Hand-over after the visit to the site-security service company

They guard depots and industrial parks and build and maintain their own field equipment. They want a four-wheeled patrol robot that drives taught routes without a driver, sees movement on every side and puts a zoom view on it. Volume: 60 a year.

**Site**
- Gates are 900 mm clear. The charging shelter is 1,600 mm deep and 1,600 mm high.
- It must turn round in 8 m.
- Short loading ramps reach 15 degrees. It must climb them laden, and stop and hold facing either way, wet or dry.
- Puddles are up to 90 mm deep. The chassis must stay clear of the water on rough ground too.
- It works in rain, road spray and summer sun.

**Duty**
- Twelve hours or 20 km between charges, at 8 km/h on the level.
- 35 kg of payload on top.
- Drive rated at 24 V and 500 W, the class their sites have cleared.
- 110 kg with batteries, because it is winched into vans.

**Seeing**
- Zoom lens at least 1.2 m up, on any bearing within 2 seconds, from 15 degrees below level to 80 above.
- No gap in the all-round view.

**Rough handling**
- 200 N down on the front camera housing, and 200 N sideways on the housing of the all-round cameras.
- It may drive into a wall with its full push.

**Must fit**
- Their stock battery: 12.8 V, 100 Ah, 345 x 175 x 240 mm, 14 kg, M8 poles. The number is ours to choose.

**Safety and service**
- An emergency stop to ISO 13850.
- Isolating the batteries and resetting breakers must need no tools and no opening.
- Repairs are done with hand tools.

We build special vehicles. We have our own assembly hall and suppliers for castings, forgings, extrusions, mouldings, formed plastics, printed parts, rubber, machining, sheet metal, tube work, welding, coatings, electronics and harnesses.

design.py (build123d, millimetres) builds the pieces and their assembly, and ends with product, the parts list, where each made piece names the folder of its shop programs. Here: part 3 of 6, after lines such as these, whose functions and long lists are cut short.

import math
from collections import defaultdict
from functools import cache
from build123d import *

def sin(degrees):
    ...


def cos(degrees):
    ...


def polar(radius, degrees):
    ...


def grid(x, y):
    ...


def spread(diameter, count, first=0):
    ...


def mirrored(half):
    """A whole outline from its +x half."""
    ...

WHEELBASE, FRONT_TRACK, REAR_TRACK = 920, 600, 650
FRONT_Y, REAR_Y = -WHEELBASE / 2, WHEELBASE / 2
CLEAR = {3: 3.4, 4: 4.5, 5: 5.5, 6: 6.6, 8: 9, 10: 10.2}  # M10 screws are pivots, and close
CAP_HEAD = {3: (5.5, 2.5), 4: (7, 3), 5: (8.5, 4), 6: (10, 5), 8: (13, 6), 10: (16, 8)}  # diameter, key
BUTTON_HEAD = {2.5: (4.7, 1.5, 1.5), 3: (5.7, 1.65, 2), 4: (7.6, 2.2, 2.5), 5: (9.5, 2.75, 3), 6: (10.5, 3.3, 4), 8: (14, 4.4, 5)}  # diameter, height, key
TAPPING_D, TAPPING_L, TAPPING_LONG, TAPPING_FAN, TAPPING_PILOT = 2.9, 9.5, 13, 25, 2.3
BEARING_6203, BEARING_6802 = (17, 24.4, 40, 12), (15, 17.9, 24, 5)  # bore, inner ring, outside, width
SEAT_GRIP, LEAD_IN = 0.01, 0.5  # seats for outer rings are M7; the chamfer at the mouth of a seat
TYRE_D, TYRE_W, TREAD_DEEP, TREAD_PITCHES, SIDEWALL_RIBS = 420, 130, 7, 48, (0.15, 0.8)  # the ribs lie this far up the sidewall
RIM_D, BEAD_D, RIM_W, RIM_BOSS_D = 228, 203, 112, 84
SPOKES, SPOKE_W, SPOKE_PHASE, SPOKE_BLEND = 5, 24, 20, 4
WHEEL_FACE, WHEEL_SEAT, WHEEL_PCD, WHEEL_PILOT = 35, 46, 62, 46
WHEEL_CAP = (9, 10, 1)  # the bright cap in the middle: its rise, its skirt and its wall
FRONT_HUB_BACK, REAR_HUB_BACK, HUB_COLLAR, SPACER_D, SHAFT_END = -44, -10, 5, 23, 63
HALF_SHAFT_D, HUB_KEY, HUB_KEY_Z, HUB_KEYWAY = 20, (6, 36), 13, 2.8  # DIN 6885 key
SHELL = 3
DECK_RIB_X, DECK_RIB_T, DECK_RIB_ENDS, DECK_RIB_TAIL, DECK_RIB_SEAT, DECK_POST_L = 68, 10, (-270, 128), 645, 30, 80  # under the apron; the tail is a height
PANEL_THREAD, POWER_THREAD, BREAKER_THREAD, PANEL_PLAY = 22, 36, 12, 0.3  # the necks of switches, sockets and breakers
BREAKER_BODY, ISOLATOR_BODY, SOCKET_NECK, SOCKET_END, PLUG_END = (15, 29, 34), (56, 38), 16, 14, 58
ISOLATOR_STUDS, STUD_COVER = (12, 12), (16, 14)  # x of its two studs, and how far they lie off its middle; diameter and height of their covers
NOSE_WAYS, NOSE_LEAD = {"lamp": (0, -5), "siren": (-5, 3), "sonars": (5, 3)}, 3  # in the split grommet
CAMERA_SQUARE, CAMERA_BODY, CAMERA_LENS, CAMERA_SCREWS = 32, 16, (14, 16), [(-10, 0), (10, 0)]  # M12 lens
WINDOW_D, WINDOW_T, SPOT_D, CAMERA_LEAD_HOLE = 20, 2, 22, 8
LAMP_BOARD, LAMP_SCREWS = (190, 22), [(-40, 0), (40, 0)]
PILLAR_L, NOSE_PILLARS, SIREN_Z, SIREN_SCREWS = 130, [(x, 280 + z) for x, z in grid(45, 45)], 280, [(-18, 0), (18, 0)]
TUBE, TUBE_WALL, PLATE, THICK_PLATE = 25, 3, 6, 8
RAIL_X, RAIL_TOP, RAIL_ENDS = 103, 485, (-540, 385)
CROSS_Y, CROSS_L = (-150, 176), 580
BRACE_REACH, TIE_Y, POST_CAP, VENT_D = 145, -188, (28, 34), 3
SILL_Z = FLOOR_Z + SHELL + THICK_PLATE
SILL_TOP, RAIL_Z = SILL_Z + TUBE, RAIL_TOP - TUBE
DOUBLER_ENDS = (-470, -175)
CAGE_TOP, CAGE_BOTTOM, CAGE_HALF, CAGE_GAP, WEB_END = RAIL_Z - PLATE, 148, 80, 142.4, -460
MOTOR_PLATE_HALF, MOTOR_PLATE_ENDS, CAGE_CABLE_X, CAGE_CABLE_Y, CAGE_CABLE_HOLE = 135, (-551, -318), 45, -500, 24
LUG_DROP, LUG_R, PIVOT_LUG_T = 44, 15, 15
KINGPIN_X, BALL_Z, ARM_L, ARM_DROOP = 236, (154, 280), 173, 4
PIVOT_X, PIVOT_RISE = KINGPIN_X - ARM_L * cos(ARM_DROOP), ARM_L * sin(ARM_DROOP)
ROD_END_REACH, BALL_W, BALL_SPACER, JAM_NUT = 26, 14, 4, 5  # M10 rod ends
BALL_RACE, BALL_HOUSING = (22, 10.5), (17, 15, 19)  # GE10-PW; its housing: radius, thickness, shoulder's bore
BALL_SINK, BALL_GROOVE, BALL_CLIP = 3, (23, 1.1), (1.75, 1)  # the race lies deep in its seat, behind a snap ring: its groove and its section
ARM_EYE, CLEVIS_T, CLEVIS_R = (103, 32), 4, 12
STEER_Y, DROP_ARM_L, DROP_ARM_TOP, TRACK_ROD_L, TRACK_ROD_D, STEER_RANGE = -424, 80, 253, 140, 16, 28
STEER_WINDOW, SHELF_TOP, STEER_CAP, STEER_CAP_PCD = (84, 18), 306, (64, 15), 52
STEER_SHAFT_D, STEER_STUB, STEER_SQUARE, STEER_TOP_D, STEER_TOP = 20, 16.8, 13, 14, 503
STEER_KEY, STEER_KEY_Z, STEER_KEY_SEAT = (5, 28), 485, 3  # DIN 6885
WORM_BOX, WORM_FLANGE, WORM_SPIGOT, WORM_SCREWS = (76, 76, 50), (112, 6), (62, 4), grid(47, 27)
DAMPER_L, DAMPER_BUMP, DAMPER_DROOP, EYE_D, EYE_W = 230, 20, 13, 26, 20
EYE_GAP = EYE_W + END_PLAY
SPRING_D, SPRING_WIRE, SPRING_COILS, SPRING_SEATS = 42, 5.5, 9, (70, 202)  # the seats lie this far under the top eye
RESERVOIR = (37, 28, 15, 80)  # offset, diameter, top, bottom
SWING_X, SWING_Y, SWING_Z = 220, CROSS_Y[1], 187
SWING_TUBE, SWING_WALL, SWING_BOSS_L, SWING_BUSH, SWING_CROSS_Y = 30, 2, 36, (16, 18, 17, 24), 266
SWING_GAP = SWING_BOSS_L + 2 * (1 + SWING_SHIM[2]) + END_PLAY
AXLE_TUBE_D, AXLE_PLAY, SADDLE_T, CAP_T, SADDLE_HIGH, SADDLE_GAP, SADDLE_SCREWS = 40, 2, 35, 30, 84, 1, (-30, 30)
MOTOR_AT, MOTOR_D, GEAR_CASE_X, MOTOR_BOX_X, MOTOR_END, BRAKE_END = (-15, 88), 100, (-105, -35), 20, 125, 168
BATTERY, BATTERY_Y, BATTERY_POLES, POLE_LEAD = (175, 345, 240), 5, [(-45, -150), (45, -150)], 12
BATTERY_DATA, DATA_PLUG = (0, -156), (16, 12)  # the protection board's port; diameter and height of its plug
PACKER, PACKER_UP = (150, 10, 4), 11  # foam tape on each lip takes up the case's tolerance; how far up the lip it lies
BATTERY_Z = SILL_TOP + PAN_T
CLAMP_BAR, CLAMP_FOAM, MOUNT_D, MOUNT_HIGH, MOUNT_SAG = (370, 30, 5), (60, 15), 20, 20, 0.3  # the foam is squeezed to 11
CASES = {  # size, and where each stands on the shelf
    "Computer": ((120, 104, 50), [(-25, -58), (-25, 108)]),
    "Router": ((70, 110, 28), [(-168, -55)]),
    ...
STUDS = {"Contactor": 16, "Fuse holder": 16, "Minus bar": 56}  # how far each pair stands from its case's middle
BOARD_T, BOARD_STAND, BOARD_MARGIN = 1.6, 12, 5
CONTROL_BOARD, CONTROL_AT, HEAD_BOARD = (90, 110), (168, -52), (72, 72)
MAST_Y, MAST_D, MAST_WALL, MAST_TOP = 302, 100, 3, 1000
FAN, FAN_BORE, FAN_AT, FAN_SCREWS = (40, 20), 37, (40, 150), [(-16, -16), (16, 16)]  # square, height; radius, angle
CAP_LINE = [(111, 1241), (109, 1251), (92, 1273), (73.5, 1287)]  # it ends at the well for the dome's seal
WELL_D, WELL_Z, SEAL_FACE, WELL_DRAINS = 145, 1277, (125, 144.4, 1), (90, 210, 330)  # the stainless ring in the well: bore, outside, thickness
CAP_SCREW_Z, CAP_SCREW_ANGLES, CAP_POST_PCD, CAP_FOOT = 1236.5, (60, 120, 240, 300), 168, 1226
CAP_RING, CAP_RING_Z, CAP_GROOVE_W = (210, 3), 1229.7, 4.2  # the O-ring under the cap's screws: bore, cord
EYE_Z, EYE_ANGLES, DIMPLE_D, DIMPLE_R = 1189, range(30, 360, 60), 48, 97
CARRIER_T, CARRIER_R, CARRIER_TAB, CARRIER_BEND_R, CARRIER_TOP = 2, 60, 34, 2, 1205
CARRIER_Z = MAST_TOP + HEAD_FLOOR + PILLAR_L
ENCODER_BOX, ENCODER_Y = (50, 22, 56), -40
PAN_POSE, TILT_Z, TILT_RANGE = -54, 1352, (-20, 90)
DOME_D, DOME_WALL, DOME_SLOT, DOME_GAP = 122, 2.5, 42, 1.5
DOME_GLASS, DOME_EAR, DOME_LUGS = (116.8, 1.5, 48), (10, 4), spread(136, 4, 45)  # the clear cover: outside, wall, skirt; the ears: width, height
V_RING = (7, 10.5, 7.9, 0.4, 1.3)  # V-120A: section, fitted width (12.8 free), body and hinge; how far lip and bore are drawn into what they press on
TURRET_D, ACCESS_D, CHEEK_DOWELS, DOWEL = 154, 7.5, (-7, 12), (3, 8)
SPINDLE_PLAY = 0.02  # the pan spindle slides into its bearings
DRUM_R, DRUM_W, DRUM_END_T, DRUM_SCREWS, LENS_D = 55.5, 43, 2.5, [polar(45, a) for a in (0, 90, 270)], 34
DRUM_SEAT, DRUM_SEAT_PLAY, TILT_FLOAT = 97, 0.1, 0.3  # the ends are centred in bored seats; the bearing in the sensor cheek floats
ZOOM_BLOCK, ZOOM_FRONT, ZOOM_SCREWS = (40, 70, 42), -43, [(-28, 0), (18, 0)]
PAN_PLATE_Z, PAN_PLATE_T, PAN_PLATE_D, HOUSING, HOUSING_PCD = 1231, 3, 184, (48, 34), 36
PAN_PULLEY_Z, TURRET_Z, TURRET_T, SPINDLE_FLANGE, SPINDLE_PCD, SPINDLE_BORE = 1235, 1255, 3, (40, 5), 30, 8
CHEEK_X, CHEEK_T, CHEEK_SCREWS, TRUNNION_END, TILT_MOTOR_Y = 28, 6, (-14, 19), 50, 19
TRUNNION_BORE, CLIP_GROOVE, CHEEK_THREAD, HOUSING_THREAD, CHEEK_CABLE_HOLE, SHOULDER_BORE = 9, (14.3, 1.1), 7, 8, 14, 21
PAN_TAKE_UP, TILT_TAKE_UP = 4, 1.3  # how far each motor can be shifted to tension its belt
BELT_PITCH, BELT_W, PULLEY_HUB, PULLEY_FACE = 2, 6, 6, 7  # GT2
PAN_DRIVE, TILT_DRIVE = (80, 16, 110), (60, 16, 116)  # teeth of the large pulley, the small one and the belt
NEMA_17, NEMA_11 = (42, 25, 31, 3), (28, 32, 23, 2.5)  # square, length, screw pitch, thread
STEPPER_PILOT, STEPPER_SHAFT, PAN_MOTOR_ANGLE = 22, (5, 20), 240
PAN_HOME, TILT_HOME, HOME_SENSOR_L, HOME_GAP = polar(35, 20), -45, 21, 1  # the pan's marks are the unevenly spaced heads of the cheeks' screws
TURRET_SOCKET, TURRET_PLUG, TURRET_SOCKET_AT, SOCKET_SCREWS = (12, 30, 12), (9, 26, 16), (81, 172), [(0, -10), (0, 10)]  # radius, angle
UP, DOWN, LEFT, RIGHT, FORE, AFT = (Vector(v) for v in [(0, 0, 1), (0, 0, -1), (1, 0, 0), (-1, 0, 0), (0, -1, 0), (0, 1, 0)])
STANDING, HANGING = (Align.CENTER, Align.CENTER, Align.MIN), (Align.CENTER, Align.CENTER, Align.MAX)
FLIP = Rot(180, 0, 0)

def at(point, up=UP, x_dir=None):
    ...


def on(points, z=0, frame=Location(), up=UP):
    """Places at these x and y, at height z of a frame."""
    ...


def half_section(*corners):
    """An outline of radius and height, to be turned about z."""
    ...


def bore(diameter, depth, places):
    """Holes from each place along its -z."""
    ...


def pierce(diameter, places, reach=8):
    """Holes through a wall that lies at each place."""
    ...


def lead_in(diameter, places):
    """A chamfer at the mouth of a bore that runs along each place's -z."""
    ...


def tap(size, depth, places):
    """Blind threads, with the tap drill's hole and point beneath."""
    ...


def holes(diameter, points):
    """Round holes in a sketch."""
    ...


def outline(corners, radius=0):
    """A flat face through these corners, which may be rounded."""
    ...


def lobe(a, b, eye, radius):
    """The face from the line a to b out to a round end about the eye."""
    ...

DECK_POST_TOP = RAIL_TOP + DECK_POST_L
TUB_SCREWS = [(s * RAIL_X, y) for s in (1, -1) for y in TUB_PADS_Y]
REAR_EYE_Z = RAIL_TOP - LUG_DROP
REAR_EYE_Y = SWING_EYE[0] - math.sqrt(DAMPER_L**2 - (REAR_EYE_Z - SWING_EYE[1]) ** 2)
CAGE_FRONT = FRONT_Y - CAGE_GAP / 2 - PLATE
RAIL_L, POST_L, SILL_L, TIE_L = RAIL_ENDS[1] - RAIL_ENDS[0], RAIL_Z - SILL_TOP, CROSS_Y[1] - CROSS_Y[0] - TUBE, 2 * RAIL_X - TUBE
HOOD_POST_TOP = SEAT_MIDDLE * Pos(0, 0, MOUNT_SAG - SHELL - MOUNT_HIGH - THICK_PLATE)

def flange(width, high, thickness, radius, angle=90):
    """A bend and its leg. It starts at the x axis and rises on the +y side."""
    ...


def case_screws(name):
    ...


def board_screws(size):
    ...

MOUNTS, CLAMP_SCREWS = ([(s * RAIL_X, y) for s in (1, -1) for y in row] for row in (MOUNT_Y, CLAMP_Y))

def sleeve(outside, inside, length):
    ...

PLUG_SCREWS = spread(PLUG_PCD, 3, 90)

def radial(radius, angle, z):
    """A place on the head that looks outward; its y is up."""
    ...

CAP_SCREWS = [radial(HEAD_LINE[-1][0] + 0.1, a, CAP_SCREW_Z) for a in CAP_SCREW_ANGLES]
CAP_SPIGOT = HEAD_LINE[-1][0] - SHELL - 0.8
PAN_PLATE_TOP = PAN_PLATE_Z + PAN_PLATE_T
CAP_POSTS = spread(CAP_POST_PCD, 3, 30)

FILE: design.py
def make_head_cap():
    """The dome's seal runs in a drained well in its top."""
    (r0, z0), (r1, z1), (r2, z2), (r3, z3) = CAP_LINE
    mouth, nose, floor = DOME_D / 2 + DOME_GAP, CAP_SPIGOT - 0.6, CAP_RING[0] / 2 + 0.1
    low, high = CAP_RING_Z - CAP_GROOVE_W / 2, CAP_RING_Z + CAP_GROOVE_W / 2
    with BuildPart() as cap:
        with BuildSketch(Plane.XZ):
            with BuildLine():
                ThreePointArc((r1, z1), (r2, z2), (r3, z3))
                Polyline((r3, z3), (WELL_D / 2, z3), (WELL_D / 2, WELL_Z), (mouth, WELL_Z), (mouth, WELL_Z - SHELL), (CAP_POST_PCD / 2 + 2, WELL_Z - SHELL - 1), (r2 - 2, z2 - 2.2))
                Polyline((r2 - 2, z2 - 2.2), (CAP_SPIGOT - 5, z1 + 6), (CAP_SPIGOT - 5, CAP_FOOT), (nose - 0.6, CAP_FOOT), (nose, CAP_FOOT + 0.6), (nose, low), (floor, low), (floor, high), (CAP_SPIGOT, high),
                         (CAP_SPIGOT, z0), (r0, z0), (r0, z0 + 3), (r1, z1))
            make_face()
        revolve(axis=Axis.Z)
        with Locations(*on(CAP_POSTS, PAN_PLATE_TOP)):
            Cylinder(4.5, z2 + 1.5 - PAN_PLATE_TOP, align=STANDING)
        bore(TAPPING_PILOT, TAPPING_L, on(CAP_POSTS, PAN_PLATE_TOP, up=DOWN))
        with Locations(*[radial(CAP_SPIGOT - 2, a, CAP_SCREW_Z) for a in CAP_SCREW_ANGLES]):
            Cylinder(4, 10, align=HANGING)
        bore(TAPPING_PILOT, TAPPING_LONG + 1, CAP_SCREWS)
        bore(VENT_D, r2 - WELL_D / 2 + 1, [radial(r2, a, WELL_Z + VENT_D / 2 - 0.5) for a in WELL_DRAINS])
    return cap.part


def make_seal_face():
    """Bright cold-rolled stainless, bedded in silicone in the cap's well and greased; the V-ring's lip runs on it."""
    inside, outside, thickness = SEAL_FACE
    return sleeve(outside, inside, thickness)


CARRIER_FLAT = CARRIER_R - CARRIER_T - CARRIER_BEND_R
ENCODER_SCREWS = [(x, ENCODER_Y) for x in (-15, 15)]


def make_camera_carrier():
    """A hexagon with a tab for each panoramic camera."""
    with BuildPart() as carrier:
        with BuildSketch():
            RegularPolygon(CARRIER_FLAT, 6, major_radius=False)
            holes(30, [(0, 0)])
            holes(CLEAR[6], PLUG_SCREWS)
            holes(CLEAR[3], [*board_screws(HEAD_BOARD), *ENCODER_SCREWS])
        extrude(amount=CARRIER_T)
        for a in EYE_ANGLES:
            add(flange(CARRIER_TAB, CARRIER_TOP - CARRIER_Z, CARRIER_T, CARRIER_BEND_R).moved(Rot(0, 0, a - 90) * Pos(0, CARRIER_FLAT)))
            tab = radial(CARRIER_R, a, EYE_Z - CARRIER_Z)
            bore(CLEAR[3], CARRIER_T, on(CAMERA_SCREWS, 0, tab))
            bore(CAMERA_LEAD_HOLE, CARRIER_T, [tab])
    return carrier.part


# ================================================================ pan-tilt camera
def pitch_radius(teeth):
    return teeth * BELT_PITCH / (2 * math.pi)


def belt_centres(large, small, belt):
    r1, r2, centres = pitch_radius(large), pitch_radius(small), 60
    for _ in range(20):
        lean = math.asin((r1 - r2) / centres)
        centres = (belt * BELT_PITCH - math.pi * (r1 + r2) - 2 * lean * (r1 - r2)) / (2 * math.cos(lean))
    return centres


PAN_CENTRES, TILT_CENTRES = belt_centres(*PAN_DRIVE), belt_centres(*TILT_DRIVE)
TILT_MOTOR = (TILT_MOTOR_Y, -math.sqrt(TILT_CENTRES**2 - TILT_MOTOR_Y**2))  # from the tilt axis
TURRET_TOP = TURRET_Z + TURRET_T
HOUSING_FOOT, LOWER_BEARING_Z = PAN_PLATE_Z - HOUSING[1], PAN_PLATE_Z - HOUSING[1] + 8
HOUSING_SCREWS, SPINDLE_SCREWS = spread(HOUSING_PCD, 3, 60), spread(SPINDLE_PCD, 3, 90)
CHEEK_FEET, CHEEK_PINS = ([(s * (CHEEK_X + CHEEK_T / 2), y) for s in (1, -1) for y in row] for row in (CHEEK_SCREWS, CHEEK_DOWELS))
PAN_MOTOR_PLACE, SOCKET_PLACE = Rot(0, 0, PAN_MOTOR_ANGLE) * Pos(PAN_CENTRES, 0), Rot(0, 0, TURRET_SOCKET_AT[1]) * Pos(TURRET_SOCKET_AT[0], 0)


def motor_screws(motor, x=0, y=0):
    return [(x + u, y + v) for u, v in grid(motor[2] / 2, motor[2] / 2)]


def make_pan_plate():
    """It carries the pan drive. The yoke's screws are driven from below, through the four holes under them."""
    with BuildPart() as plate:
        with BuildSketch():
            Circle(PAN_PLATE_D / 2)
            holes(SHOULDER_BORE, [(0, 0)])
            holes(CLEAR[3], [*HOUSING_SCREWS, *CAP_POSTS])
            holes(5, [PAN_HOME])
            with Locations(Rot(0, 0, PAN_POSE)):
                holes(ACCESS_D, CHEEK_FEET)
            with Locations(SOCKET_PLACE):
                holes(CLEAR[3], SOCKET_SCREWS)
            for width, spots in ((STEPPER_PILOT + 0.4, [(0, 0)]), (CLEAR[3], motor_screws(NEMA_17))):
                with Locations(PAN_MOTOR_PLACE), Locations(*spots):
                    SlotCenterToCenter(PAN_TAKE_UP, width, mode=Mode.SUBTRACT)
        extrude(amount=PAN_PLATE_T)
    return plate.part


def make_pan_housing():
    (outside, high), (_, _, seat, width) = HOUSING, BEARING_6802
    r, low = (seat - SEAT_GRIP) / 2, LOWER_BEARING_Z - HOUSING_FOOT + width
    with BuildPart() as housing:
        revolve(half_section((r + 0.5, 0), (outside / 2, 0), (outside / 2, high), (r + 0.4, high), (r, high - 0.4), (r, high - width), (SHOULDER_BORE / 2, high - width), (SHOULDER_BORE / 2, low), (r, low), (r, 0.5)), Axis.Z)
        tap(3, HOUSING_THREAD, [*on(HOUSING_SCREWS, high), *on(HOUSING_SCREWS, 0, up=DOWN)])
    return housing.part


def make_pan_spindle():
    r, (flange_d, flange_t), groove, foot = (BEARING_6802[0] - SPINDLE_PLAY) / 2, SPINDLE_FLANGE, LOWER_BEARING_Z, LOWER_BEARING_Z - 4
    clip_d, clip_w = CLIP_GROOVE
    with BuildPart() as spindle:
        revolve(half_section((SPINDLE_BORE / 2, foot), (r - 0.4, foot), (r, foot + 0.4), (r, groove - clip_w), (clip_d / 2, groove - clip_w), (clip_d / 2, groove), (r, groove),  # DIN 471 groove
                             (r, TURRET_Z - flange_t), (flange_d / 2, TURRET_Z - flange_t), (flange_d / 2, TURRET_Z), (SPINDLE_BORE / 2, TURRET_Z)), Axis.Z)
        bore(3, flange_t, on(SPINDLE_SCREWS, TURRET_Z))
    return spindle.part


def make_pan_collar():
    return sleeve(17.6, 15.1, PAN_PULLEY_Z - PAN_PLATE_Z)


CHEEK_SEAT = round(BEARING_6802[2] - SEAT_GRIP, 2)

def make_turret_plate():
    """Its hole and its notch are turned over the pan motor's screws to tension the belt again."""
    inner, outer = (math.hypot(*screw) for screw in motor_screws(NEMA_17, PAN_CENTRES)[:2])
    with BuildPart() as plate:
        with BuildSketch():
            Circle(TURRET_D / 2)
            holes(SPINDLE_BORE, [(0, 0)])
            holes(CLEAR[3], [*SPINDLE_SCREWS, *CHEEK_FEET])
            holes(3, DOME_LUGS)
            holes(DOWEL[0] - SEAT_GRIP, CHEEK_PINS)
            holes(ACCESS_D, [polar(inner, 225), polar(outer, 270)])
        extrude(amount=TURRET_T)
    return plate.part


def cheek(foot):
    """A side of the yoke, about the tilt axis; x runs back and y up. Its foot is milled square to the bearing's seat, and stands on two dowels."""
    low = TURRET_TOP - TILT_Z
    with BuildPart() as plate:
        with BuildSketch():
            add(lobe((-22, low + 38), (foot, low + 38), (0, 0), 19))
            add(outline([(-22, low), (foot, low), (foot, low + 38), (-22, low + 38)]))
            holes(SHOULDER_BORE, [(0, 0)])
        extrude(amount=CHEEK_T)
        tap(3, CHEEK_THREAD, [at((y, low, CHEEK_T / 2), FORE) for y in CHEEK_SCREWS])
        bore(DOWEL[0], DOWEL[1] - TURRET_T + 0.5, [at((y, low, CHEEK_T / 2), FORE) for y in CHEEK_DOWELS])
    return plate.part


def make_motor_cheek():
    plate = cheek(TILT_MOTOR_Y + 16)
    with BuildPart() as motor_cheek:
        add(plate)
        bore(CHEEK_SEAT, BEARING_6802[3], [FLIP])
        lead_in(CHEEK_SEAT, [FLIP])
        bore(STEPPER_PILOT + TILT_TAKE_UP, CHEEK_T, on([TILT_MOTOR], CHEEK_T))
        bore(NEMA_11[3] + TILT_TAKE_UP, CHEEK_T, on(motor_screws(NEMA_11, *TILT_MOTOR), CHEEK_T))
    return motor_cheek.part


def make_sensor_cheek():
    plate = cheek(TILT_MOTOR_Y + 8)
    with BuildPart() as sensor_cheek:
        add(plate)
        bore(BEARING_6802[2], BEARING_6802[3] + TILT_FLOAT, [Pos(0, 0, CHEEK_T)])  # H7
        lead_in(BEARING_6802[2], [Pos(0, 0, CHEEK_T)])
        bore(5, CHEEK_T, on([(0, TILT_HOME)], CHEEK_T))  # the sensor finds the heads of the drum's screws
        bore(CHEEK_CABLE_HOLE, CHEEK_T, on([(0, TILT_MOTOR[1])], CHEEK_T))  # for the camera's cable
    return sensor_cheek.part


def make_drum_end():
    """A side of the camera drum with its hollow trunnion. Its rim, turned with the trunnion, is its spigot; z runs outward from the drum's middle."""
    inner, outer, r = DRUM_W / 2, DRUM_W / 2 + DRUM_END_T, BEARING_6802[0] / 2
    rim = (DRUM_SEAT - DRUM_SEAT_PLAY) / 2
    with BuildPart() as end:
        revolve(half_section((TRUNNION_BORE / 2, inner), (rim - 0.3, inner), (rim, inner + 0.3), (rim, outer), (8.8, outer), (8.8, CHEEK_X), (r, CHEEK_X), (r, TRUNNION_END - 0.5), (r - 0.5, TRUNNION_END), (TRUNNION_BORE / 2, TRUNNION_END)), Axis.Z)
        bore(CLEAR[3], DRUM_END_T, on([*DRUM_SCREWS, *ZOOM_SCREWS], outer))
    return end.part


LENS_Y = -51


def make_drum():
    """The band round the zoom block. It turns about x and looks along -y."""
    ends = [at((s * DRUM_W / 2, y, z), LEFT * s) for s in (1, -1) for y, z in DRUM_SCREWS]
    lens, seats = at((0, LENS_Y, 0), FORE), [at((s * (DRUM_W / 2 + DRUM_END_T), 0, 0), LEFT * s) for s in (1, -1)]
    with BuildPart() as drum:
        Sphere(DRUM_R, rotation=(0, 90, 0))
        Sphere(DRUM_R - SHELL, rotation=(0, 90, 0), mode=Mode.SUBTRACT)
        with BuildSketch(Plane.YZ):
            for y, z in DRUM_SCREWS:
                add(SlotCenterPoint(Vector(y, z) * 1.1, (y, z), 8, mode=Mode.PRIVATE))
        extrude(amount=DRUM_W / 2, both=True)
        with Locations(lens * Pos(0, 0, -5)):
            Cylinder(LENS_D / 2 + 3, 12, align=STANDING)
        Sphere(DRUM_R - 0.1, rotation=(0, 90, 0), mode=Mode.INTERSECT)
        Box(DRUM_W + 2 * DRUM_END_T, 3 * DRUM_R, 3 * DRUM_R, mode=Mode.INTERSECT)
        bore(DRUM_SEAT, DRUM_END_T, seats)
        lead_in(DRUM_SEAT, seats)
        bore(LENS_D + 0.4, 12, [lens * Pos(0, 0, 10)])
        bore(LENS_D - 4, 8, [lens])
        bore(TAPPING_PILOT, TAPPING_L, ends)
    return drum.part


def make_dome():
    """Its slot is closed from inside by the clear cover."""
    r, high = DOME_D / 2, TILT_Z - TURRET_TOP
    with BuildPart() as dome:
        with BuildSketch(Plane.XZ):
            Circle(r)
            Rectangle(2 * r, high, align=(Align.CENTER, Align.MAX))
            Rectangle(2 * (r - DOME_WALL), high, align=(Align.CENTER, Align.MAX), mode=Mode.SUBTRACT)
            Circle(r - DOME_WALL, mode=Mode.SUBTRACT)
            split(bisect_by=Plane.YZ)
        revolve(axis=Axis.Z)
        with BuildSketch(Plane.XZ):  # the slot, from below the lens up over the top
            with Locations((0, 26)):
                SlotOverall(132, DOME_SLOT, rotation=90)
        extrude(amount=r + 1, mode=Mode.SUBTRACT)
        with BuildSketch(Plane.XY.offset(20)):
            Circle(DOME_SLOT / 2)
        extrude(amount=r, mode=Mode.SUBTRACT)
        with BuildSketch(Plane.XY.offset(-high)):  # ears
            for lug_at in DOME_LUGS:
                SlotCenterPoint(Vector(lug_at) * 0.9, lug_at, DOME_EAR[0])
            holes(2 * (r - DOME_WALL), [(0, 0)])
            holes(CLEAR[3], DOME_LUGS)
        extrude(amount=DOME_EAR[1])
    return dome.part


def make_dome_glass():
    outside, wall, skirt = DOME_GLASS
    with BuildPart() as glass:
        with BuildSketch(Plane.XZ):
            for diameter, mode in ((outside, Mode.ADD), (outside - 2 * wall, Mode.SUBTRACT)):
                with Locations((0, -outside / 2)):
                    SlotCenterToCenter(outside, diameter, rotation=90, mode=mode)
            with Locations((0, -skirt)):
                Rectangle(outside, 2 * outside, align=(Align.MIN, Align.MIN), mode=Mode.INTERSECT)
        revolve(axis=Axis.Z)
    return glass.part


def make_v_ring():
    """As fitted: it turns with the dome, and its lip, bent back 2.3, runs on z = 0."""
    (wide, high, body, press, stretch), r = V_RING, DOME_D / 2
    hinge_z = high - body
    with BuildPart() as seal:
        revolve(half_section((r - stretch, hinge_z), (r + 1, hinge_z), (r + wide - 0.6, -press), (r + wide + 0.4, 0.6), (r + 2.5, hinge_z + 1.2), (r + wide, hinge_z + 1.8), (r + wide - 2, high), (r - stretch, high)), Axis.Z)
    return seal.part


def make_cap_ring():
    with BuildPart() as seal:
        Torus(sum(CAP_RING) / 2, CAP_RING[1] / 2)
    return seal.part


# ================================================================ circuit boards
def bare_board(size, screws):
    with BuildPart() as board:
        with BuildSketch():
            RectangleRounded(*size, 2)
            holes(3.2, screws)
        extrude(amount=BOARD_T)
    return board.part


def make_control_board():
    return bare_board(CONTROL_BOARD, board_screws(CONTROL_BOARD))


def make_head_board():
    return bare_board(HEAD_BOARD, board_screws(HEAD_BOARD))


def make_lamp_board():
    return bare_board(LAMP_BOARD, LAMP_SCREWS)


# ================================================================ bought: wheels
def make_tyre():
    bead, flange_r, half, crown_r = BEAD_D / 2, RIM_D / 2, TYRE_W / 2, TYRE_D / 2 - TREAD_DEEP
    inner = RIM_W / 2 - 5
    with BuildPart() as tyre:
        with BuildSketch(Plane.XZ):
            ribs = []
            with BuildLine():
                for s in (1, -1):
                    Polyline((bead, s * (inner - 8)), (bead, s * inner), (flange_r + 0.1, s * inner), (flange_r + 3, s * (inner + 6)))
                    sidewall = ThreePointArc((flange_r + 3, s * (inner + 6)), (152, s * half), (crown_r - 14, s * (half - 5)))
                    ribs += [sidewall @ share for share in SIDEWALL_RIBS]
                    Polyline((crown_r - 14, s * (half - 5)), (crown_r - 5, s * (half - 14)), (crown_r, s * 14))
                    Polyline((bead, s * (inner - 8)), (flange_r + 4, s * (inner - 6)), (150, s * (half - 6)), (crown_r - 16, s * (half - 11)), (crown_r - 6, s * 14))
                Line((crown_r, 14), (crown_r, -14))
                Line((crown_r - 6, 14), (crown_r - 6, -14))
            make_face()
            with Locations(*ribs):
                Circle(0.8)
        revolve(axis=Axis.Z)
        blocks, chevron = [], [(-11, -10), (-3, 0), (-11, 10), (4, 10), (12, 0), (4, -10)]
        for z, lean, drop, shift in ((0, 0, 0.3, 0), (23, 7, 1.5, 0.5), (-23, -7, 1.5, 0.5)):
            top = Rot(0, 0, shift * 360 / TREAD_PITCHES) * at((TYRE_D / 2 - drop, 0, z), (cos(lean), 0, sin(lean)), AFT)
            blocks.append(Solid.extrude(outline(chevron), DOWN * (TREAD_DEEP + 2)).moved(top))
        for s in (1, -1):  # shoulder lugs run down the sidewall
            shoulder = [(crown_r - 6, 37), (crown_r + 4, 37), (crown_r + 1, half - 10), (crown_r - 8, half - 2), (crown_r - 21, half - 1), (crown_r - 21, half - 6), (crown_r - 11, half - 12)]
            blocks.append(Solid.extrude(Face(Wire.make_polygon([(r, -9 + (half - 12 - z) * 0.35, s * z) for r, z in shoulder])), AFT * 17))
        add([block.rotate(Axis.Z, k * 360 / TREAD_PITCHES) for k in range(TREAD_PITCHES) for block in blocks], clean=False)
    return tyre.part


def make_rim():
    bead, lip, half, boss = BEAD_D / 2, RIM_D / 2, RIM_W / 2, RIM_BOSS_D / 2
    side = [(bead - 5, 34), (bead - 3, half - 3), (bead + 2, half - 2), (bead + 4, half + 1), (lip - 1.5, half + 1), (lip, half - 1), (lip, half - 5), (bead, half - 5), (bead, 32), (bead - 4, 24), (bead - 8, 24)]
    with BuildPart() as rim:
        revolve(half_section(*side[-1:], *side[:-1], *[(r, -z) for r, z in side[-2::-1]], (bead - 8, -24)), Axis.Z)
        revolve(half_section((WHEEL_PILOT / 2, WHEEL_FACE), (boss, WHEEL_FACE), (boss, half - 2), (boss - 2, half), (WHEEL_PILOT / 2, half)), Axis.Z)
        for k in range(SPOKES):
            for r, flare in ((boss - 5, 1), (boss + 1, 0.25), (boss + 5, 0), (bead - 14, 0), (bead - 8, 0.25), (bead - 2.5, 1)):  # it blends into boss and rim
                wide = SPOKE_W / 2 + SPOKE_BLEND * flare
                with BuildSketch(Plane(Rot(0, 0, k * 360 / SPOKES) * Plane.YZ.offset(r).location)):
                    add(outline(mirrored([(wide, WHEEL_FACE + 1), (wide - 1, half - 11 + flare), (wide - 7, half - 5 + flare)]), 1.5))
            loft(ruled=True)
        with Locations(at((*polar(bead - 3, 36), 38), (*polar(-0.8, 36), 0.6))):  # valve
            Cylinder(3.5, 22, align=STANDING)
        bore(8.5, half, on(spread(WHEEL_PCD, SPOKES), half))
        bore(14, half - WHEEL_SEAT, on(spread(WHEEL_PCD, SPOKES), half))
    return rim.part


def make_wheel_cap():
    """Its skirt is pressed into the rim's bore; z runs outward from its open end."""
    (rise, skirt, wall), r = WHEEL_CAP, WHEEL_PILOT / 2 + 0.05
    with BuildPart() as cap:
        Cylinder(r, skirt + rise, align=STANDING)
        fillet(cap.edges().sort_by(Axis.Z)[-1], rise + 3)
        offset(amount=-wall, openings=cap.faces().sort_by(Axis.Z)[0])
    return cap.part


# ================================================================ bought: dampers, about the top eye, hanging along -z
def damper_eye(z):
    with Locations((0, 0, z)):
        Cylinder(EYE_D / 2, EYE_W, rotation=(90, 0, 0))


def eye_hole(z):
    with Locations((0, 0, z)):
        Cylinder(5.05, EYE_W, rotation=(90, 0, 0), mode=Mode.SUBTRACT)


GLAND_Z, DAMPER_END = -152, -160


def make_damper_body():
    seat = -SPRING_SEATS[0]
    with BuildPart() as body:
        revolve(half_section((0, -8), (8, -8), (8, -18), (17, -22), (17, seat + 9), (SPRING_D / 2, seat + 8), (SPRING_D / 2, seat), (14, seat), (14, DAMPER_END),
                             (5.05, DAMPER_END), (5.05, GLAND_Z), (11, GLAND_Z), (11, -90), (0, -90)), Axis.Z)
        damper_eye(0)
        eye_hole(0)
        with Locations((0, 0, -30)):  # the bridge to the reservoir
            Box(RESERVOIR[0] - RESERVOIR[1] / 2 + 2, 14, 12, align=(Align.MIN, Align.CENTER, Align.CENTER))
        bore(RESERVOIR[1], DAMPER_L, [Pos(RESERVOIR[0], 0, -RESERVOIR[2])])
    return body.part


def make_damper_reservoir():
    r, top, bottom = RESERVOIR[1] / 2, -RESERVOIR[2], -RESERVOIR[3]
    with BuildPart() as can:
        revolve(half_section((0, top), (r - 3, top), (r, top - 3), (r, bottom + 2), (r - 2, bottom), (4, bottom), (4, bottom - 6), (0, bottom - 6)), Axis.Z)
    return can.part


def make_damper_rod():
    piston, buffer, seat = GLAND_Z + DAMPER_DROOP, DAMPER_END - DAMPER_BUMP, -SPRING_SEATS[1]
    with BuildPart() as rod:
        revolve(half_section((0, piston + 10), (10.95, piston + 10), (10.95, piston), (5, piston), (5, buffer), (11, buffer), (13, seat), (SPRING_D / 2, seat), (SPRING_D / 2, seat - 4), (8, seat - 8),
                             (8, 8 - DAMPER_L), (0, 8 - DAMPER_L)), Axis.Z)
        damper_eye(-DAMPER_L)
        eye_hole(-DAMPER_L)
    return rod.part


def make_damper_spring():
    """From its lower seat up; the ends are ground flat."""
    length, radius = SPRING_SEATS[1] - SPRING_SEATS[0], (SPRING_D - SPRING_WIRE) / 2
    with BuildPart() as spring:
        with BuildLine():
            coil = Helix((length - 3) / SPRING_COILS, length - 3, radius, center=(0, 0, 1.5))
        with BuildSketch(Plane(coil @ 0, z_dir=coil % 0)):
            Circle(SPRING_WIRE / 2)
        sweep(is_frenet=True)
        Box(2 * SPRING_D, 2 * SPRING_D, length, align=STANDING, mode=Mode.INTERSECT)
    return spring.part


# ================================================================ bought: transaxle, about the middle of the axle
AXLE_END, AXLE_COLLAR = REAR_TRACK / 2 + REAR_HUB_BACK - 3, SWING_X + SWING_TUBE / 2 + AXLE_PLAY
MOTOR_AXIS = at((0, *MOTOR_AT), LEFT, AFT)


def make_transaxle_case():
    left, right = GEAR_CASE_X[::-1]
    tube, collar = AXLE_TUBE_D / 2, AXLE_COLLAR
    end = [(tube, collar), (tube + 4, collar), (tube + 4, collar + 6), (tube, collar + 8), (tube, AXLE_END - 34), (tube + 6, AXLE_END - 30), (tube + 6, AXLE_END), (12.55, AXLE_END), (12.55, collar - 40), (0, collar - 40)]
    with BuildPart() as case:
        for grow, start, stop in ((0, right, left), (7, (left + right) / 2 - 5, (left + right) / 2 + 5)):  # gear case and its bolted seam
            with BuildSketch(Plane.YZ.offset(start)):
                Circle(62 + grow)
                with Locations(MOTOR_AT):
                    Circle(MOTOR_D / 2 + 2 + grow)
                with Locations((MOTOR_AT[0] / 2, MOTOR_AT[1] / 2)):
                    Circle(56 + grow)
            extrude(amount=stop - start)
        add(Solid.revolve(half_section(*end, *[(r, -z) for r, z in reversed(end)]), 360, Axis.Z).rotate(Axis.Y, 90))
        for x, way in ((left, LEFT), (right, RIGHT)):
            add(Solid.make_cone(42, tube + 1, 40, Plane((x, 0, 0), z_dir=way)))
    return case.part


def make_drive_motor():
    r, start = MOTOR_D / 2, GEAR_CASE_X[1]
    with BuildPart() as motor:
        revolve(half_section((0, start), (r - 3, start), (r - 3, start + 14), (r, start + 14), (r, MOTOR_END - 16), (r - 3, MOTOR_END - 16), (r - 3, MOTOR_END), (0, MOTOR_END)), Axis.Z)
        with Locations((-r - 4, 0, MOTOR_BOX_X)):  # terminal box
            Box(20, 40, 70)
    return motor.part


def make_drive_brake():
    with BuildPart() as brake:
        revolve(half_section((0, MOTOR_END), (43.5, MOTOR_END), (43.5, BRAKE_END - 10), (30, BRAKE_END - 8), (30, BRAKE_END), (0, BRAKE_END)), Axis.Z)
        with Locations(at((40, 0, MOTOR_END + 20), LEFT)):  # hand release
            Cylinder(4, 45, align=STANDING)
    return brake.part


def make_half_shaft():
    r, inner = HALF_SHAFT_D / 2 - 0.01, AXLE_COLLAR - 39.9 - REAR_TRACK / 2
    seat = parallel_key(HUB_KEY, 10)
    with BuildPart() as shaft:
        revolve(half_section((0, inner), (12.5, inner), (12.5, REAR_HUB_BACK), (r, REAR_HUB_BACK), (r, WHEEL_FACE), (8, WHEEL_FACE), (8, SHAFT_END - 1), (7, SHAFT_END), (0, SHAFT_END)), Axis.Z)
        add(seat.moved(at((HALF_SHAFT_D / 2 - 3.5, 0, HUB_KEY_Z), LEFT, UP)), mode=Mode.SUBTRACT)
    return shaft.part


# ================================================================ bought: steering gear motor, about its output, standing on z = 0
def make_steering_motor():
    x, y, high = WORM_BOX
    with BuildPart() as motor:
        Box(x, y, high, align=STANDING)
        fillet(motor.edges().filter_by(Axis.Z), 6)
        with Locations(at((24, y / 2 - 4, 31), AFT)):
            Cylinder(20, 24, align=STANDING)
        with Locations(at((24, y / 2 + 20, 31), AFT)):
            Cylinder(30, 115, align=STANDING)
        with BuildSketch():
            RectangleRounded(WORM_FLANGE[0], y, 6)
            holes(CLEAR[6], WORM_SCREWS)
        extrude(amount=WORM_FLANGE[1])
        Cylinder(WORM_SPIGOT[0] / 2 - 0.02, WORM_SPIGOT[1], align=HANGING)
        pierce(25.1, [Location()], high - 3)
    return motor.part


def make_steering_output():
    with BuildPart() as quill:
        with Locations((0, 0, 0.5)):
            Cylinder(12.5, WORM_BOX[2] - 4, align=STANDING)
        Cylinder(STEER_TOP_D / 2, 3 * WORM_BOX[2], mode=Mode.SUBTRACT)
        Box(STEER_TOP_D / 2 + 2.3, STEER_KEY[0], 3 * WORM_BOX[2], align=(Align.MIN, Align.CENTER, Align.CENTER), mode=Mode.SUBTRACT)
    return quill.part


def make_steering_encoder():
    with BuildPart() as encoder:
        Cylinder(18, 12, align=STANDING)
        chamfer(encoder.edges().sort_by(Axis.Z)[-1], 2)
    return encoder.part


# ================================================================ bought: small drive parts
def make_rod_end():
    """The eye lies about z, and the stud points along -x."""
    with BuildPart() as eye:
        Cylinder(14, 10.5)
        fillet(eye.edges().filter_by(GeomType.CIRCLE), 1.5)
        add(Solid.revolve(half_section((0, 11), (5.1, 11), (5, 19), (5, 47), (4, 48), (0, 48)), 360, Axis.Z).rotate(Axis.Y, -90))
        Sphere(9.56, mode=Mode.SUBTRACT)
    return eye.part


def make_ball_race():
    with BuildPart() as race:
        Cylinder(BALL_RACE[0] / 2, BALL_RACE[1])
        Sphere(9.56, mode=Mode.SUBTRACT)
    return race.part


def make_rod_end_ball():
    with BuildPart() as ball:
        Sphere(9.52)
        Box(20, 20, BALL_W, mode=Mode.INTERSECT)
        Cylinder(5, BALL_W, mode=Mode.SUBTRACT)
    return ball.part


def flanged_bush(size):
    inside, outside, length, flange_d = size
    with BuildPart() as bush:
        revolve(half_section((inside / 2, 1), (flange_d / 2, 1), (flange_d / 2, 0), (outside / 2, 0), (outside / 2, 1 - length), (inside / 2, 1 - length)), Axis.Z)
    return bush.part


def inner_ring(size):
    return sleeve(size[1], size[0], size[3])


def outer_ring(size):
    return sleeve(size[2], size[1] + 0.1, size[3])


def parallel_key(size, high):
    with BuildPart() as key:
        with BuildSketch():
            SlotOverall(size[1], size[0])
        extrude(amount=high)
    return key.part


def stepper(size):
    square, length, _, thread = size
    with BuildPart() as motor:
        Box(square, square, length, align=HANGING)
        chamfer(motor.edges().filter_by(Axis.Z), square / 14)
        Cylinder(STEPPER_PILOT / 2, 2, align=STANDING)
        bore(STEPPER_SHAFT[0] + 0.06, length - 2, [Pos(0, 0, 2)])
        bore(thread, 5.5, on(motor_screws(size)))
    return motor.part


def stepper_shaft(size):
    with BuildPart() as shaft:
        with Locations((0, 0, STEPPER_SHAFT[1])):
            Cylinder(STEPPER_SHAFT[0] / 2, STEPPER_SHAFT[1] + size[1] - 4.1, align=HANGING)
    return shaft.part


PULLEY_HIGH = PULLEY_HUB + PULLEY_FACE + 2
BELT_LAND = 0.254  # from the pitch line in to the pulley's tips


def pulley_hub(shaft):
    return shaft / 2 + 4


def pulley(teeth, shaft):
    """The hub stands on z = 0; its set screw lies along x."""
    tip, hub = pitch_radius(teeth) - BELT_LAND, pulley_hub(shaft)
    with BuildPart() as wheel:
        with BuildSketch(Plane.XY.offset(PULLEY_HUB + 1)):
            Circle(tip)
            holes(1.2, spread(2 * tip - 0.3, teeth))
        extrude(amount=PULLEY_FACE)
        Cylinder(hub, PULLEY_HUB, align=STANDING)
        with Locations((0, 0, PULLEY_HUB), (0, 0, PULLEY_HIGH - 1)):
            Cylinder(max(hub, tip + 1.6), 1, align=STANDING)
        bore(shaft, PULLEY_HIGH, [Pos(0, 0, PULLEY_HIGH)])
        bore(3, hub + 1, [at((hub + 1, 0, PULLEY_HUB / 2), LEFT)])
    return wheel.part


def belt(drive):
    """Round the large pulley at the origin and the small one on x; its teeth are left off"""
    centres, (r1, r2) = belt_centres(*drive), (pitch_radius(teeth) - BELT_LAND for teeth in drive[:2])
    lean = math.degrees(math.asin((r1 - r2) / centres))

    def loop(out):
        a, b = ([Vector(x + (r + out) * sin(lean), s * (r + out) * cos(lean)) for s in (1, -1)] for x, r in ((0, r1), (centres, r2)))
        return Wire([Edge.make_three_point_arc(a[0], (-r1 - out, 0), a[1]), Edge.make_line(a[1], b[1]), Edge.make_three_point_arc(b[1], (centres + r2 + out, 0), b[0]), Edge.make_line(b[0], a[0])])

    with BuildPart() as band:
        extrude(Face(loop(0.9), [loop(0.01)]), amount=BELT_W / 2, both=True)
    return band.part


def make_slip_ring():
    with BuildPart() as capsule:
        Cylinder(22, 2.5, align=HANGING)
        Cylinder(11, 22, align=HANGING)
        bore(7.9, 12, [Location()])
        bore(CLEAR[3], 2.5, on(HOUSING_SCREWS))
    return capsule.part


def make_slip_ring_rotor():
    with BuildPart() as rotor:
        revolve(half_section((0, -11.9), (3.9, -11.9), (3.9, 3), (SPINDLE_BORE / 2, 3), (SPINDLE_BORE / 2, 12), (0, 12)), Axis.Z)
    return rotor.part


def make_circlip():
    with BuildPart() as clip:
        revolve(half_section((7.15, 0), (8.9, 0), (8.9, 1), (7.15, 1)), Axis.Z, 320)
    return clip.part


def make_ball_clip():
    r, (wide, thick) = BALL_GROOVE[0] / 2, BALL_CLIP
    with BuildPart() as clip:
        revolve(half_section((r - wide, -thick / 2), (r, -thick / 2), (r, thick / 2), (r - wide, thick / 2)), Axis.Z, 330)
    return clip.part


def barrel(*steps):
    """A round unit: the diameter of each step, and where it starts and ends along z."""
    with BuildPart() as unit:
        for diameter, start, end in steps:
            with Locations((0, 0, start)):
                Cylinder(diameter / 2, end - start, align=STANDING)
    return unit.part


# ================================================================ bought: electrical units
def make_battery():
    with BuildPart() as battery:
        Box(*BATTERY, align=STANDING)
        fillet(battery.edges().filter_by(Axis.Z), 6)
        fillet(battery.edges().group_by(Axis.Z)[0], 3)
        with Locations(*on(BATTERY_POLES, BATTERY[2])):
            Cylinder(10, 6, align=STANDING)
            Cylinder(4, 16, align=STANDING)
        with Locations((*BATTERY_DATA, BATTERY[2])):
            Cylinder(DATA_PLUG[0] / 2, DATA_PLUG[1], align=STANDING)
        with Locations(*on([(0, -30), (0, 40)], BATTERY[2])):  # grips
            Box(90, 22, 24, mode=Mode.SUBTRACT)
    return battery.part


def case(name):
    """A closed unit with tapped feet; the large ones have cooling fins and sockets."""
    (x, y, high), _ = CASES[name]
    with BuildPart() as unit:
        Box(x, y, high, align=STANDING)
        fillet(unit.edges().filter_by(Axis.Z), 3)
        if name in ("Computer", "Motor controller"):
            with Locations((0, 0, high)):
                with GridLocations(10, 1, x // 10 - 1, 1):
                    Box(6, y, 16, mode=Mode.SUBTRACT)
        if x > 60:
            with Locations(*[(u, s * y / 2, 14) for u in (-22, 0, 22) for s in (1, -1)]):
                Box(16, 6, 13)
        if name in STUDS:  # under their covers
            with Locations(*on([(0, -STUDS[name]), (0, STUDS[name])], high)):
                Cylinder(7, 13, align=STANDING)
        if name == "Router":  # Wi-Fi aerials
            with Locations(*on([(22, -30), (22, 30)], high)):
                Cylinder(4, 55, align=STANDING)
        tap(4, 6, on(case_screws(name), up=DOWN))
    return unit.part


def make_board_camera():
    """Its back lies on z = 0."""
    with BuildPart() as camera:
        Box(CAMERA_SQUARE, CAMERA_SQUARE, CAMERA_BODY, align=STANDING)
        chamfer(camera.edges().filter_by(Axis.Z), 2)
        Cylinder(CAMERA_LENS[0] / 2, CAMERA_BODY + CAMERA_LENS[1], align=STANDING)
        bore(3, 6, on(CAMERA_SCREWS, up=DOWN))
    return camera.part


def make_zoom_block():
    x, y, z = ZOOM_BLOCK
    feet = [at((DRUM_W / 2, u, v), LEFT) for u, v in ZOOM_SCREWS]
    with BuildPart() as block:
        with Locations((0, ZOOM_FRONT + y / 2, 0)):
            Box(x, y, z)
        with Locations(at((0, ZOOM_FRONT, 0), FORE)):
            Cylinder(14, 2.5, align=STANDING)
        with Locations(*feet):
            Cylinder(4, 3, align=HANGING)
        bore(3, 7, feet)
    return block.part


def make_video_encoder():
    with BuildPart() as encoder:
        Box(*ENCODER_BOX, align=HANGING)
        bore(3, 8, on([(x, 0) for x, _ in ENCODER_SCREWS]))
    return encoder.part


def make_turret_socket():
    with BuildPart() as socket:
        Box(*TURRET_SOCKET, align=HANGING)
        bore(3, 6, on(SOCKET_SCREWS))
    return socket.part


def make_turret_plug():
    with BuildPart() as plug:
        Box(*TURRET_PLUG, align=HANGING)
        with Locations((TURRET_PLUG[0] / 2, 0, 0)):  # its key and latch
            Box(3, 5, 10, align=HANGING)
    return plug.part


def make_siren():
    with BuildPart() as siren:
        revolve(half_section((0, 0), (26, 0), (26, 26), (32, 62), (30, 62), (12, 32), (0, 44)), Axis.Z)
        bore(4, 8, on(SIREN_SCREWS, up=DOWN))
    return siren.part


def make_rubber_mount():
    with BuildPart() as mount:
        Cylinder(MOUNT_D / 2, MOUNT_HIGH, align=STANDING)
        for z in (0, MOUNT_HIGH - 3):  # each end takes a spanner
            hexagon(MOUNT_D + 1, z, 3)
        Cylinder(3, 12, align=HANGING)
        bore(6, 9, [Pos(0, 0, MOUNT_HIGH)])
    return mount.part


def make_cage_grommet():
    """Each way is slit to the rim, so that a lead is laid in with its plugs on; the hole presses the slits shut."""
    r, wall = CAGE_CABLE_HOLE / 2, PLATE
    with BuildPart() as bung:
        revolve(half_section((0, 2), (r + 1.4, 2), (r + 1.4, 0), (r, 0), (r, -wall), (r + 1.4, -wall), (r, -wall - 2), (0, -wall - 2)), Axis.Z)
        bore(NOSE_LEAD, wall + 4, on(NOSE_WAYS.values(), 2))
        with Locations(*[at((x, y, 2), UP, (x, y, 0)) for x, y in NOSE_WAYS.values()]):
            Box(r, 0.1, wall + 4, align=(Align.MIN, Align.CENTER, Align.MAX), mode=Mode.SUBTRACT)
    return bung.part


def round_socket(neck):
    """The panel half of a round connector; its flange lies on z = 0."""
    return barrel((neck + 6, 0, 3), (neck, -SOCKET_NECK, 0), (neck, 3, SOCKET_END))


def round_plug(neck):
    return barrel((neck + 4, SOCKET_END, 32), (neck, 32, PLUG_END))


def make_isolator():
    """Its body lies behind the panel, on z = 0; neck and knob go through it."""
    across, deep = ISOLATOR_BODY
    with BuildPart() as switch:
        Cylinder(across / 2, deep, align=HANGING)
        Cylinder(PANEL_THREAD / 2, 12, align=STANDING)
        with Locations((0, 0, 12)):
            Box(8, PANEL_THREAD - 3, 16, align=STANDING)
        with Locations(*on(grid(*ISOLATOR_STUDS)[:2], -deep)):  # studs, under their covers
            Cylinder(STUD_COVER[0] / 2, STUD_COVER[1], align=HANGING)
    return switch.part


def make_breaker():
    """Its body lies behind the panel, on z = 0; neck and button go through it."""
    with BuildPart() as breaker:
        Box(*BREAKER_BODY, align=HANGING)
        Cylinder(BREAKER_THREAD / 2, 9, align=STANDING)
        Cylinder(3.5, 14, align=STANDING)
    return breaker.part


def make_breaker_boot():
    with BuildPart() as boot:
        hexagon(16, 0, 7)
        Cylinder(6.5, 14, align=STANDING)
        fillet(boot.edges().sort_by(Axis.Z)[-1], 3)
        bore(BREAKER_THREAD, 6.5, [FLIP])
        bore(8, 12, [FLIP])
    return boot.part


def make_fan():
    """It blows along z; its blades are left off"""
    square, high = FAN
    with BuildPart() as fan:
        with BuildSketch():
            RectangleRounded(square, square, 3)
            holes(FAN_BORE, [(0, 0)])
            holes(CLEAR[3], grid(*FAN_SCREWS[1]))
        extrude(amount=high)
        Cylinder(10, high, align=STANDING)
        with Locations((0, 0, high)), PolarLocations(0, 2, angular_range=180):
            Box(square - 1, 2.5, 2, align=HANGING)
    return fan.part


def make_battery_packer():
    with BuildPart() as tape:
        Box(*PACKER, align=STANDING)
    return tape.part


def make_pole_boot():
    """A rubber cap on a battery's pole; the lead leaves along x."""
    with BuildPart() as boot:
        revolve(half_section((9.7, 0), (12.5, 0), (12.5, 17), (10.5, 19), (0, 19), (0, 17), (9.7, 17)), Axis.Z)
        bore(8, 6, [at((13, 0, POLE_LEAD), LEFT)])
    return boot.part


# ================================================================ bought: fasteners
# Through bolts have lock nuts; screws, studs and set screws in metal threads are set with medium threadlocker
def hexagon(across_flats, z, high, mode=Mode.ADD):
    corners = [(*polar(across_flats / 2 / cos(30), a), z) for a in range(0, 360, 60)]
    add(Solid.extrude(Face(Wire.make_polygon(corners)), UP * high), mode=mode)


def cap_screw(size, length):
    head, key = CAP_HEAD[size]
    r, edge = size / 2, size / 12
    with BuildPart() as screw:
        revolve(half_section((0, -length), (r - edge, -length), (r, edge - length), (r, 0), (head / 2, 0), (head / 2, size - edge), (head / 2 - edge, size), (0, size)), Axis.Z)
        hexagon(key, size * 0.45, size, Mode.SUBTRACT)
    return screw.part


def button_screw(size, length):
    head, high, key = BUTTON_HEAD[size]
    r = size / 2
    with BuildPart() as screw:
        revolve(half_section((0, -length), (r * 0.8, -length), (r, r * 0.2 - length), (r, 0), (head / 2, 0), (head / 2, high * 0.15), (head * 0.42, high * 0.55), (key * 0.65, high), (0, high)), Axis.Z)
        hexagon(key, high * 0.35, high, Mode.SUBTRACT)
    return screw.part


def tapping_screw(length):
    r = TAPPING_D / 2
    with BuildPart() as screw:
        revolve(half_section((0, -length), (0.3, -length), (r, 2.3 - length), (r, 0), (2.75, 0), (2.75, 1.4), (1.8, 2.4), (0, 2.4)), Axis.Z)
        with Locations((0, 0, 2.4)):
            Box(3, 0.6, 2.4, mode=Mode.SUBTRACT)
            Box(0.6, 3, 2.4, mode=Mode.SUBTRACT)
    return screw.part


def nut(size, across_flats, high, overall=0):
    with BuildPart() as part:
        hexagon(across_flats, 0, high)
        if overall:  # the nylon ring's collar
            Cylinder(across_flats * 0.46, overall, align=STANDING)
        Cylinder(size / 2, 4 * high, mode=Mode.SUBTRACT)
    return part.part


def standoff(size, across_flats, length, stud=0):
    with BuildPart() as part:
        hexagon(across_flats, 0, length)
        if stud:
            Cylinder(size / 2, stud, align=HANGING)
        bore(size, 14 if stud else length, [Pos(0, 0, length)])
    return part.part


def make_insert():
    with BuildPart() as insert:
        Cylinder(2.5, 6, align=HANGING)
        bore(4, 6, [Location()])
    return insert.part


# ================================================================ where each copy goes, in the order of assembly
PLACES, BODIES, JOINS, JOINTS, LOOPS, STOPS, SPRINGS = defaultdict(list), defaultdict(list, frame=[]), [], [], [], [], []
SEATS = {}  # each copy's place, by its name


def fit(piece, *places, body="frame"):
    """Adds copies of a piece to a body, and gives their names."""
    names = [f"{piece}-{len(PLACES[piece]) + k + 1}" for k in range(len(places))]
    PLACES[piece] += places
    BODIES[body] += names
    SEATS.update(zip(names, places))
    return names


def join(how, these, those):
    """Joins each of these to each of those."""
    JOINS.extend([a, b, how] for a in these for b in those)


def put(names, way=None, travel=60, then=None, last=None):
    if way is None:
        return {"put": names}
    return {"put": names, "path": [Vector(way) * travel, *filter(None, (then, last))]} if then else {"put": names, "from": Vector(way), "travel": travel}


def screw_in(names, travel=30, then=None):
    """Steps that bring each of these in along its own axis; then: the rest of the way out for one on the left."""
    ways = defaultdict(list)
    for name in names:
        side = -1 if then and SEATS[name].position.X < 0 else 1
        ways[tuple(round(v, 4) for v in Plane(SEATS[name]).z_dir), side].append(name)
    return [put(alike, way, travel, then and Vector(side * then.X, then.Y, then.Z)) for (way, side), alike in ways.items()]


def group(name, steps, way, travel, *then):
    return [{"group": name, "steps": steps}, put([f"@{name}"], way, travel, *then)]


def hinge(name, on_body, place, axis, limits=None, moves=None, **more):
    JOINTS.append({"name": name, "type": "hinge", "on": on_body, "moves": moves or name, "at": place.position, "axis": Vector(axis), **({"range": limits} if limits else {}), **more})


def across(x, y, z):
    """A plate that stands across the robot; its thickness runs forward from y."""
    return at((x, y, z), FORE, LEFT)


def along(x, y, z):
    """A plate that stands along the robot; its thickness runs to the left from x."""
    return at((x, y, z), LEFT, AFT)


def swing_pivot(s, out):
    """A place on the swing arm's axis that looks outward, this far out from the middle of a boss; its y is up."""
    return at((s * (SWING_X + out), SWING_Y, SWING_Z), LEFT * s, AFT * s)

ARM_FRAMES = {(s, z): Pos(0, FRONT_Y) * Rot(0, 0, 90 - 90 * s) * Pos(PIVOT_X, 0, z + PIVOT_RISE) * Rot(0, ARM_DROOP, 0) for s in (1, -1) for z in BALL_Z}
FRONT_EYE = (ARM_FRAMES[1, BALL_Z[0]] * Pos(ARM_EYE[0], 0, ARM_EYE[1])).position
FRONT_EYE_Z = CAGE_TOP - LUG_DROP
FRONT_EYE_X = FRONT_EYE.X - math.sqrt(DAMPER_L**2 - (FRONT_EYE_Z - FRONT_EYE.Z) ** 2)
DECK_POSTS = mirrored([(DECK_RIB_X, TIE_Y)])
BATTERY_XS = [k * 2 * RAIL_X for k in (1, -1)]
POLE_WAYS = {(0, 1): FORE, (0, -1): RIGHT, (1, 1): LEFT, (1, -1): RIGHT}  # battery and sign: the way its lead leaves


def pole_foot(number, sign):
    x, y = BATTERY_POLES[sign > 0]
    return Vector(BATTERY_XS[number] + x, BATTERY_Y + y, BATTERY_Z + BATTERY[2])


def weld_frame():
    """TIG welded in a jig, then drilled, tapped and powder coated."""
    cross = fit("Cross member", *[at((-CROSS_L / 2, y, SILL_Z + TUBE / 2), LEFT, AFT) for y in CROSS_Y])
    sills = fit("Sill", *[at((s * RAIL_X, CROSS_Y[0] + TUBE / 2, SILL_Z + TUBE / 2), AFT, LEFT) for s in (1, -1)])
    feet = fit("Frame pad", *on(TUB_SCREWS, SILL_Z - THICK_PLATE))
    pivots = fit("Pivot lug", *[swing_pivot(s, x) for s in (1, -1) for x in (SWING_GAP / 2, -SWING_GAP / 2 - PIVOT_LUG_T)])
    posts = fit("Post", *on([(s * RAIL_X, y) for s in (1, -1) for y in CROSS_Y], SILL_TOP))
    rails = fit("Rail", *[at((s * RAIL_X, RAIL_ENDS[0], RAIL_Z + TUBE / 2), AFT, LEFT) for s in (1, -1)])
    foot_z, ways = RAIL_Z - BRACE_REACH + TUBE / 2 / sin(45), list(zip(CROSS_Y, (FORE, AFT)))
    braces = fit("Brace", *[at(Vector(s * RAIL_X, y, foot_z) + way * TUBE / 2, way + UP, way.cross(UP)) for s in (1, -1) for y, way in ways])
    tie = fit("Rail tie", at((-TIE_L / 2, TIE_Y, RAIL_Z + TUBE / 2), LEFT, FORE))
    doublers = fit("Rail doubler", *[at((s * RAIL_X, DOUBLER_ENDS[0], RAIL_TOP + TUBE / 2), AFT, LEFT) for s in (1, -1)])
    hood_posts = fit("Hood post", *on(mirrored([(RAIL_X, HOOD_POST_TOP.position.Y)]), RAIL_TOP + TUBE))
    deck_posts = fit("Deck post", *on(DECK_POSTS, RAIL_TOP))
    caps = fit("Post cap", *on(mirrored([(RAIL_X, 0)]), 0, HOOD_POST_TOP), *on(DECK_POSTS, DECK_POST_TOP))
    pans = fit("Battery pan", *on([(x, BATTERY_Y) for x in BATTERY_XS], SILL_TOP))
    pads = fit("Clamp pad", *on(MOUNTS[:2] + CLAMP_SCREWS[:2] + MOUNTS[2:] + CLAMP_SCREWS[2:], RAIL_TOP))
    mast_plate = fit("Mast plate", Pos(0, MAST_Y, RAIL_TOP))
    rear_lugs = fit("Damper lug", *[along(s * SWING_X + x, REAR_EYE_Y, REAR_EYE_Z) for s in (1, -1) for x in (EYE_GAP / 2, -EYE_GAP / 2 - PLATE)])
    roof = fit("Motor plate", Pos(0, 0, CAGE_TOP))
    front_lugs = fit("Damper lug", *[across(s * FRONT_EYE_X, FRONT_Y + y, FRONT_EYE_Z) for s in (1, -1) for y in (-EYE_GAP / 2, EYE_GAP / 2 + PLATE)])
    front, rear = fit("Front bulkhead", across(0, CAGE_FRONT + PLATE, 0)), fit("Rear bulkhead", across(0, FRONT_Y + CAGE_GAP / 2 + PLATE, 0))
    web, floor = fit("Cage web", along(-PLATE / 2, 0, 0)), fit("Cage floor", Pos(0, 0, CAGE_BOTTOM))
    shelf = fit("Bearing shelf", Pos(0, STEER_Y, SHELF_TOP - PLATE))
    for k in (0, 1):
        join("weld", [sills[k]], feet[2 * k:2 * k + 2])
        join("weld", [cross[k]], posts[k::2])
        join("weld", [rails[k]], posts[2 * k:2 * k + 2] + braces[2 * k:2 * k + 2] + pads[4 * k:4 * k + 4] + [doublers[k]])
    JOINS.extend([a, b, "weld"] for a, b in zip(posts + doublers + hood_posts + deck_posts, braces + hood_posts + caps))
    for these, those in ((cross, sills + pans), (cross[1:], pivots), (rails, mast_plate + roof + tie), (tie, deck_posts), (mast_plate, rear_lugs), (roof, front_lugs + front + rear + web),
                         (front, web + floor), (rear, floor + shelf), (web, floor + shelf)):
        join("weld", these, those)
    return [put(cross), put(sills, UP), put(feet + pivots, DOWN), put(posts, UP), put(pans, UP, 300), put(rails, UP), put(braces[:2], LEFT), put(braces[2:], RIGHT),
            put(tie + pads + mast_plate, UP), put(deck_posts, UP), put(doublers, UP), put(hood_posts, UP), put(caps, UP),
            put(rear_lugs + roof, DOWN), put(front_lugs + front, DOWN), put(web, DOWN), put(floor, DOWN), put(shelf, AFT), put(rear, AFT)]
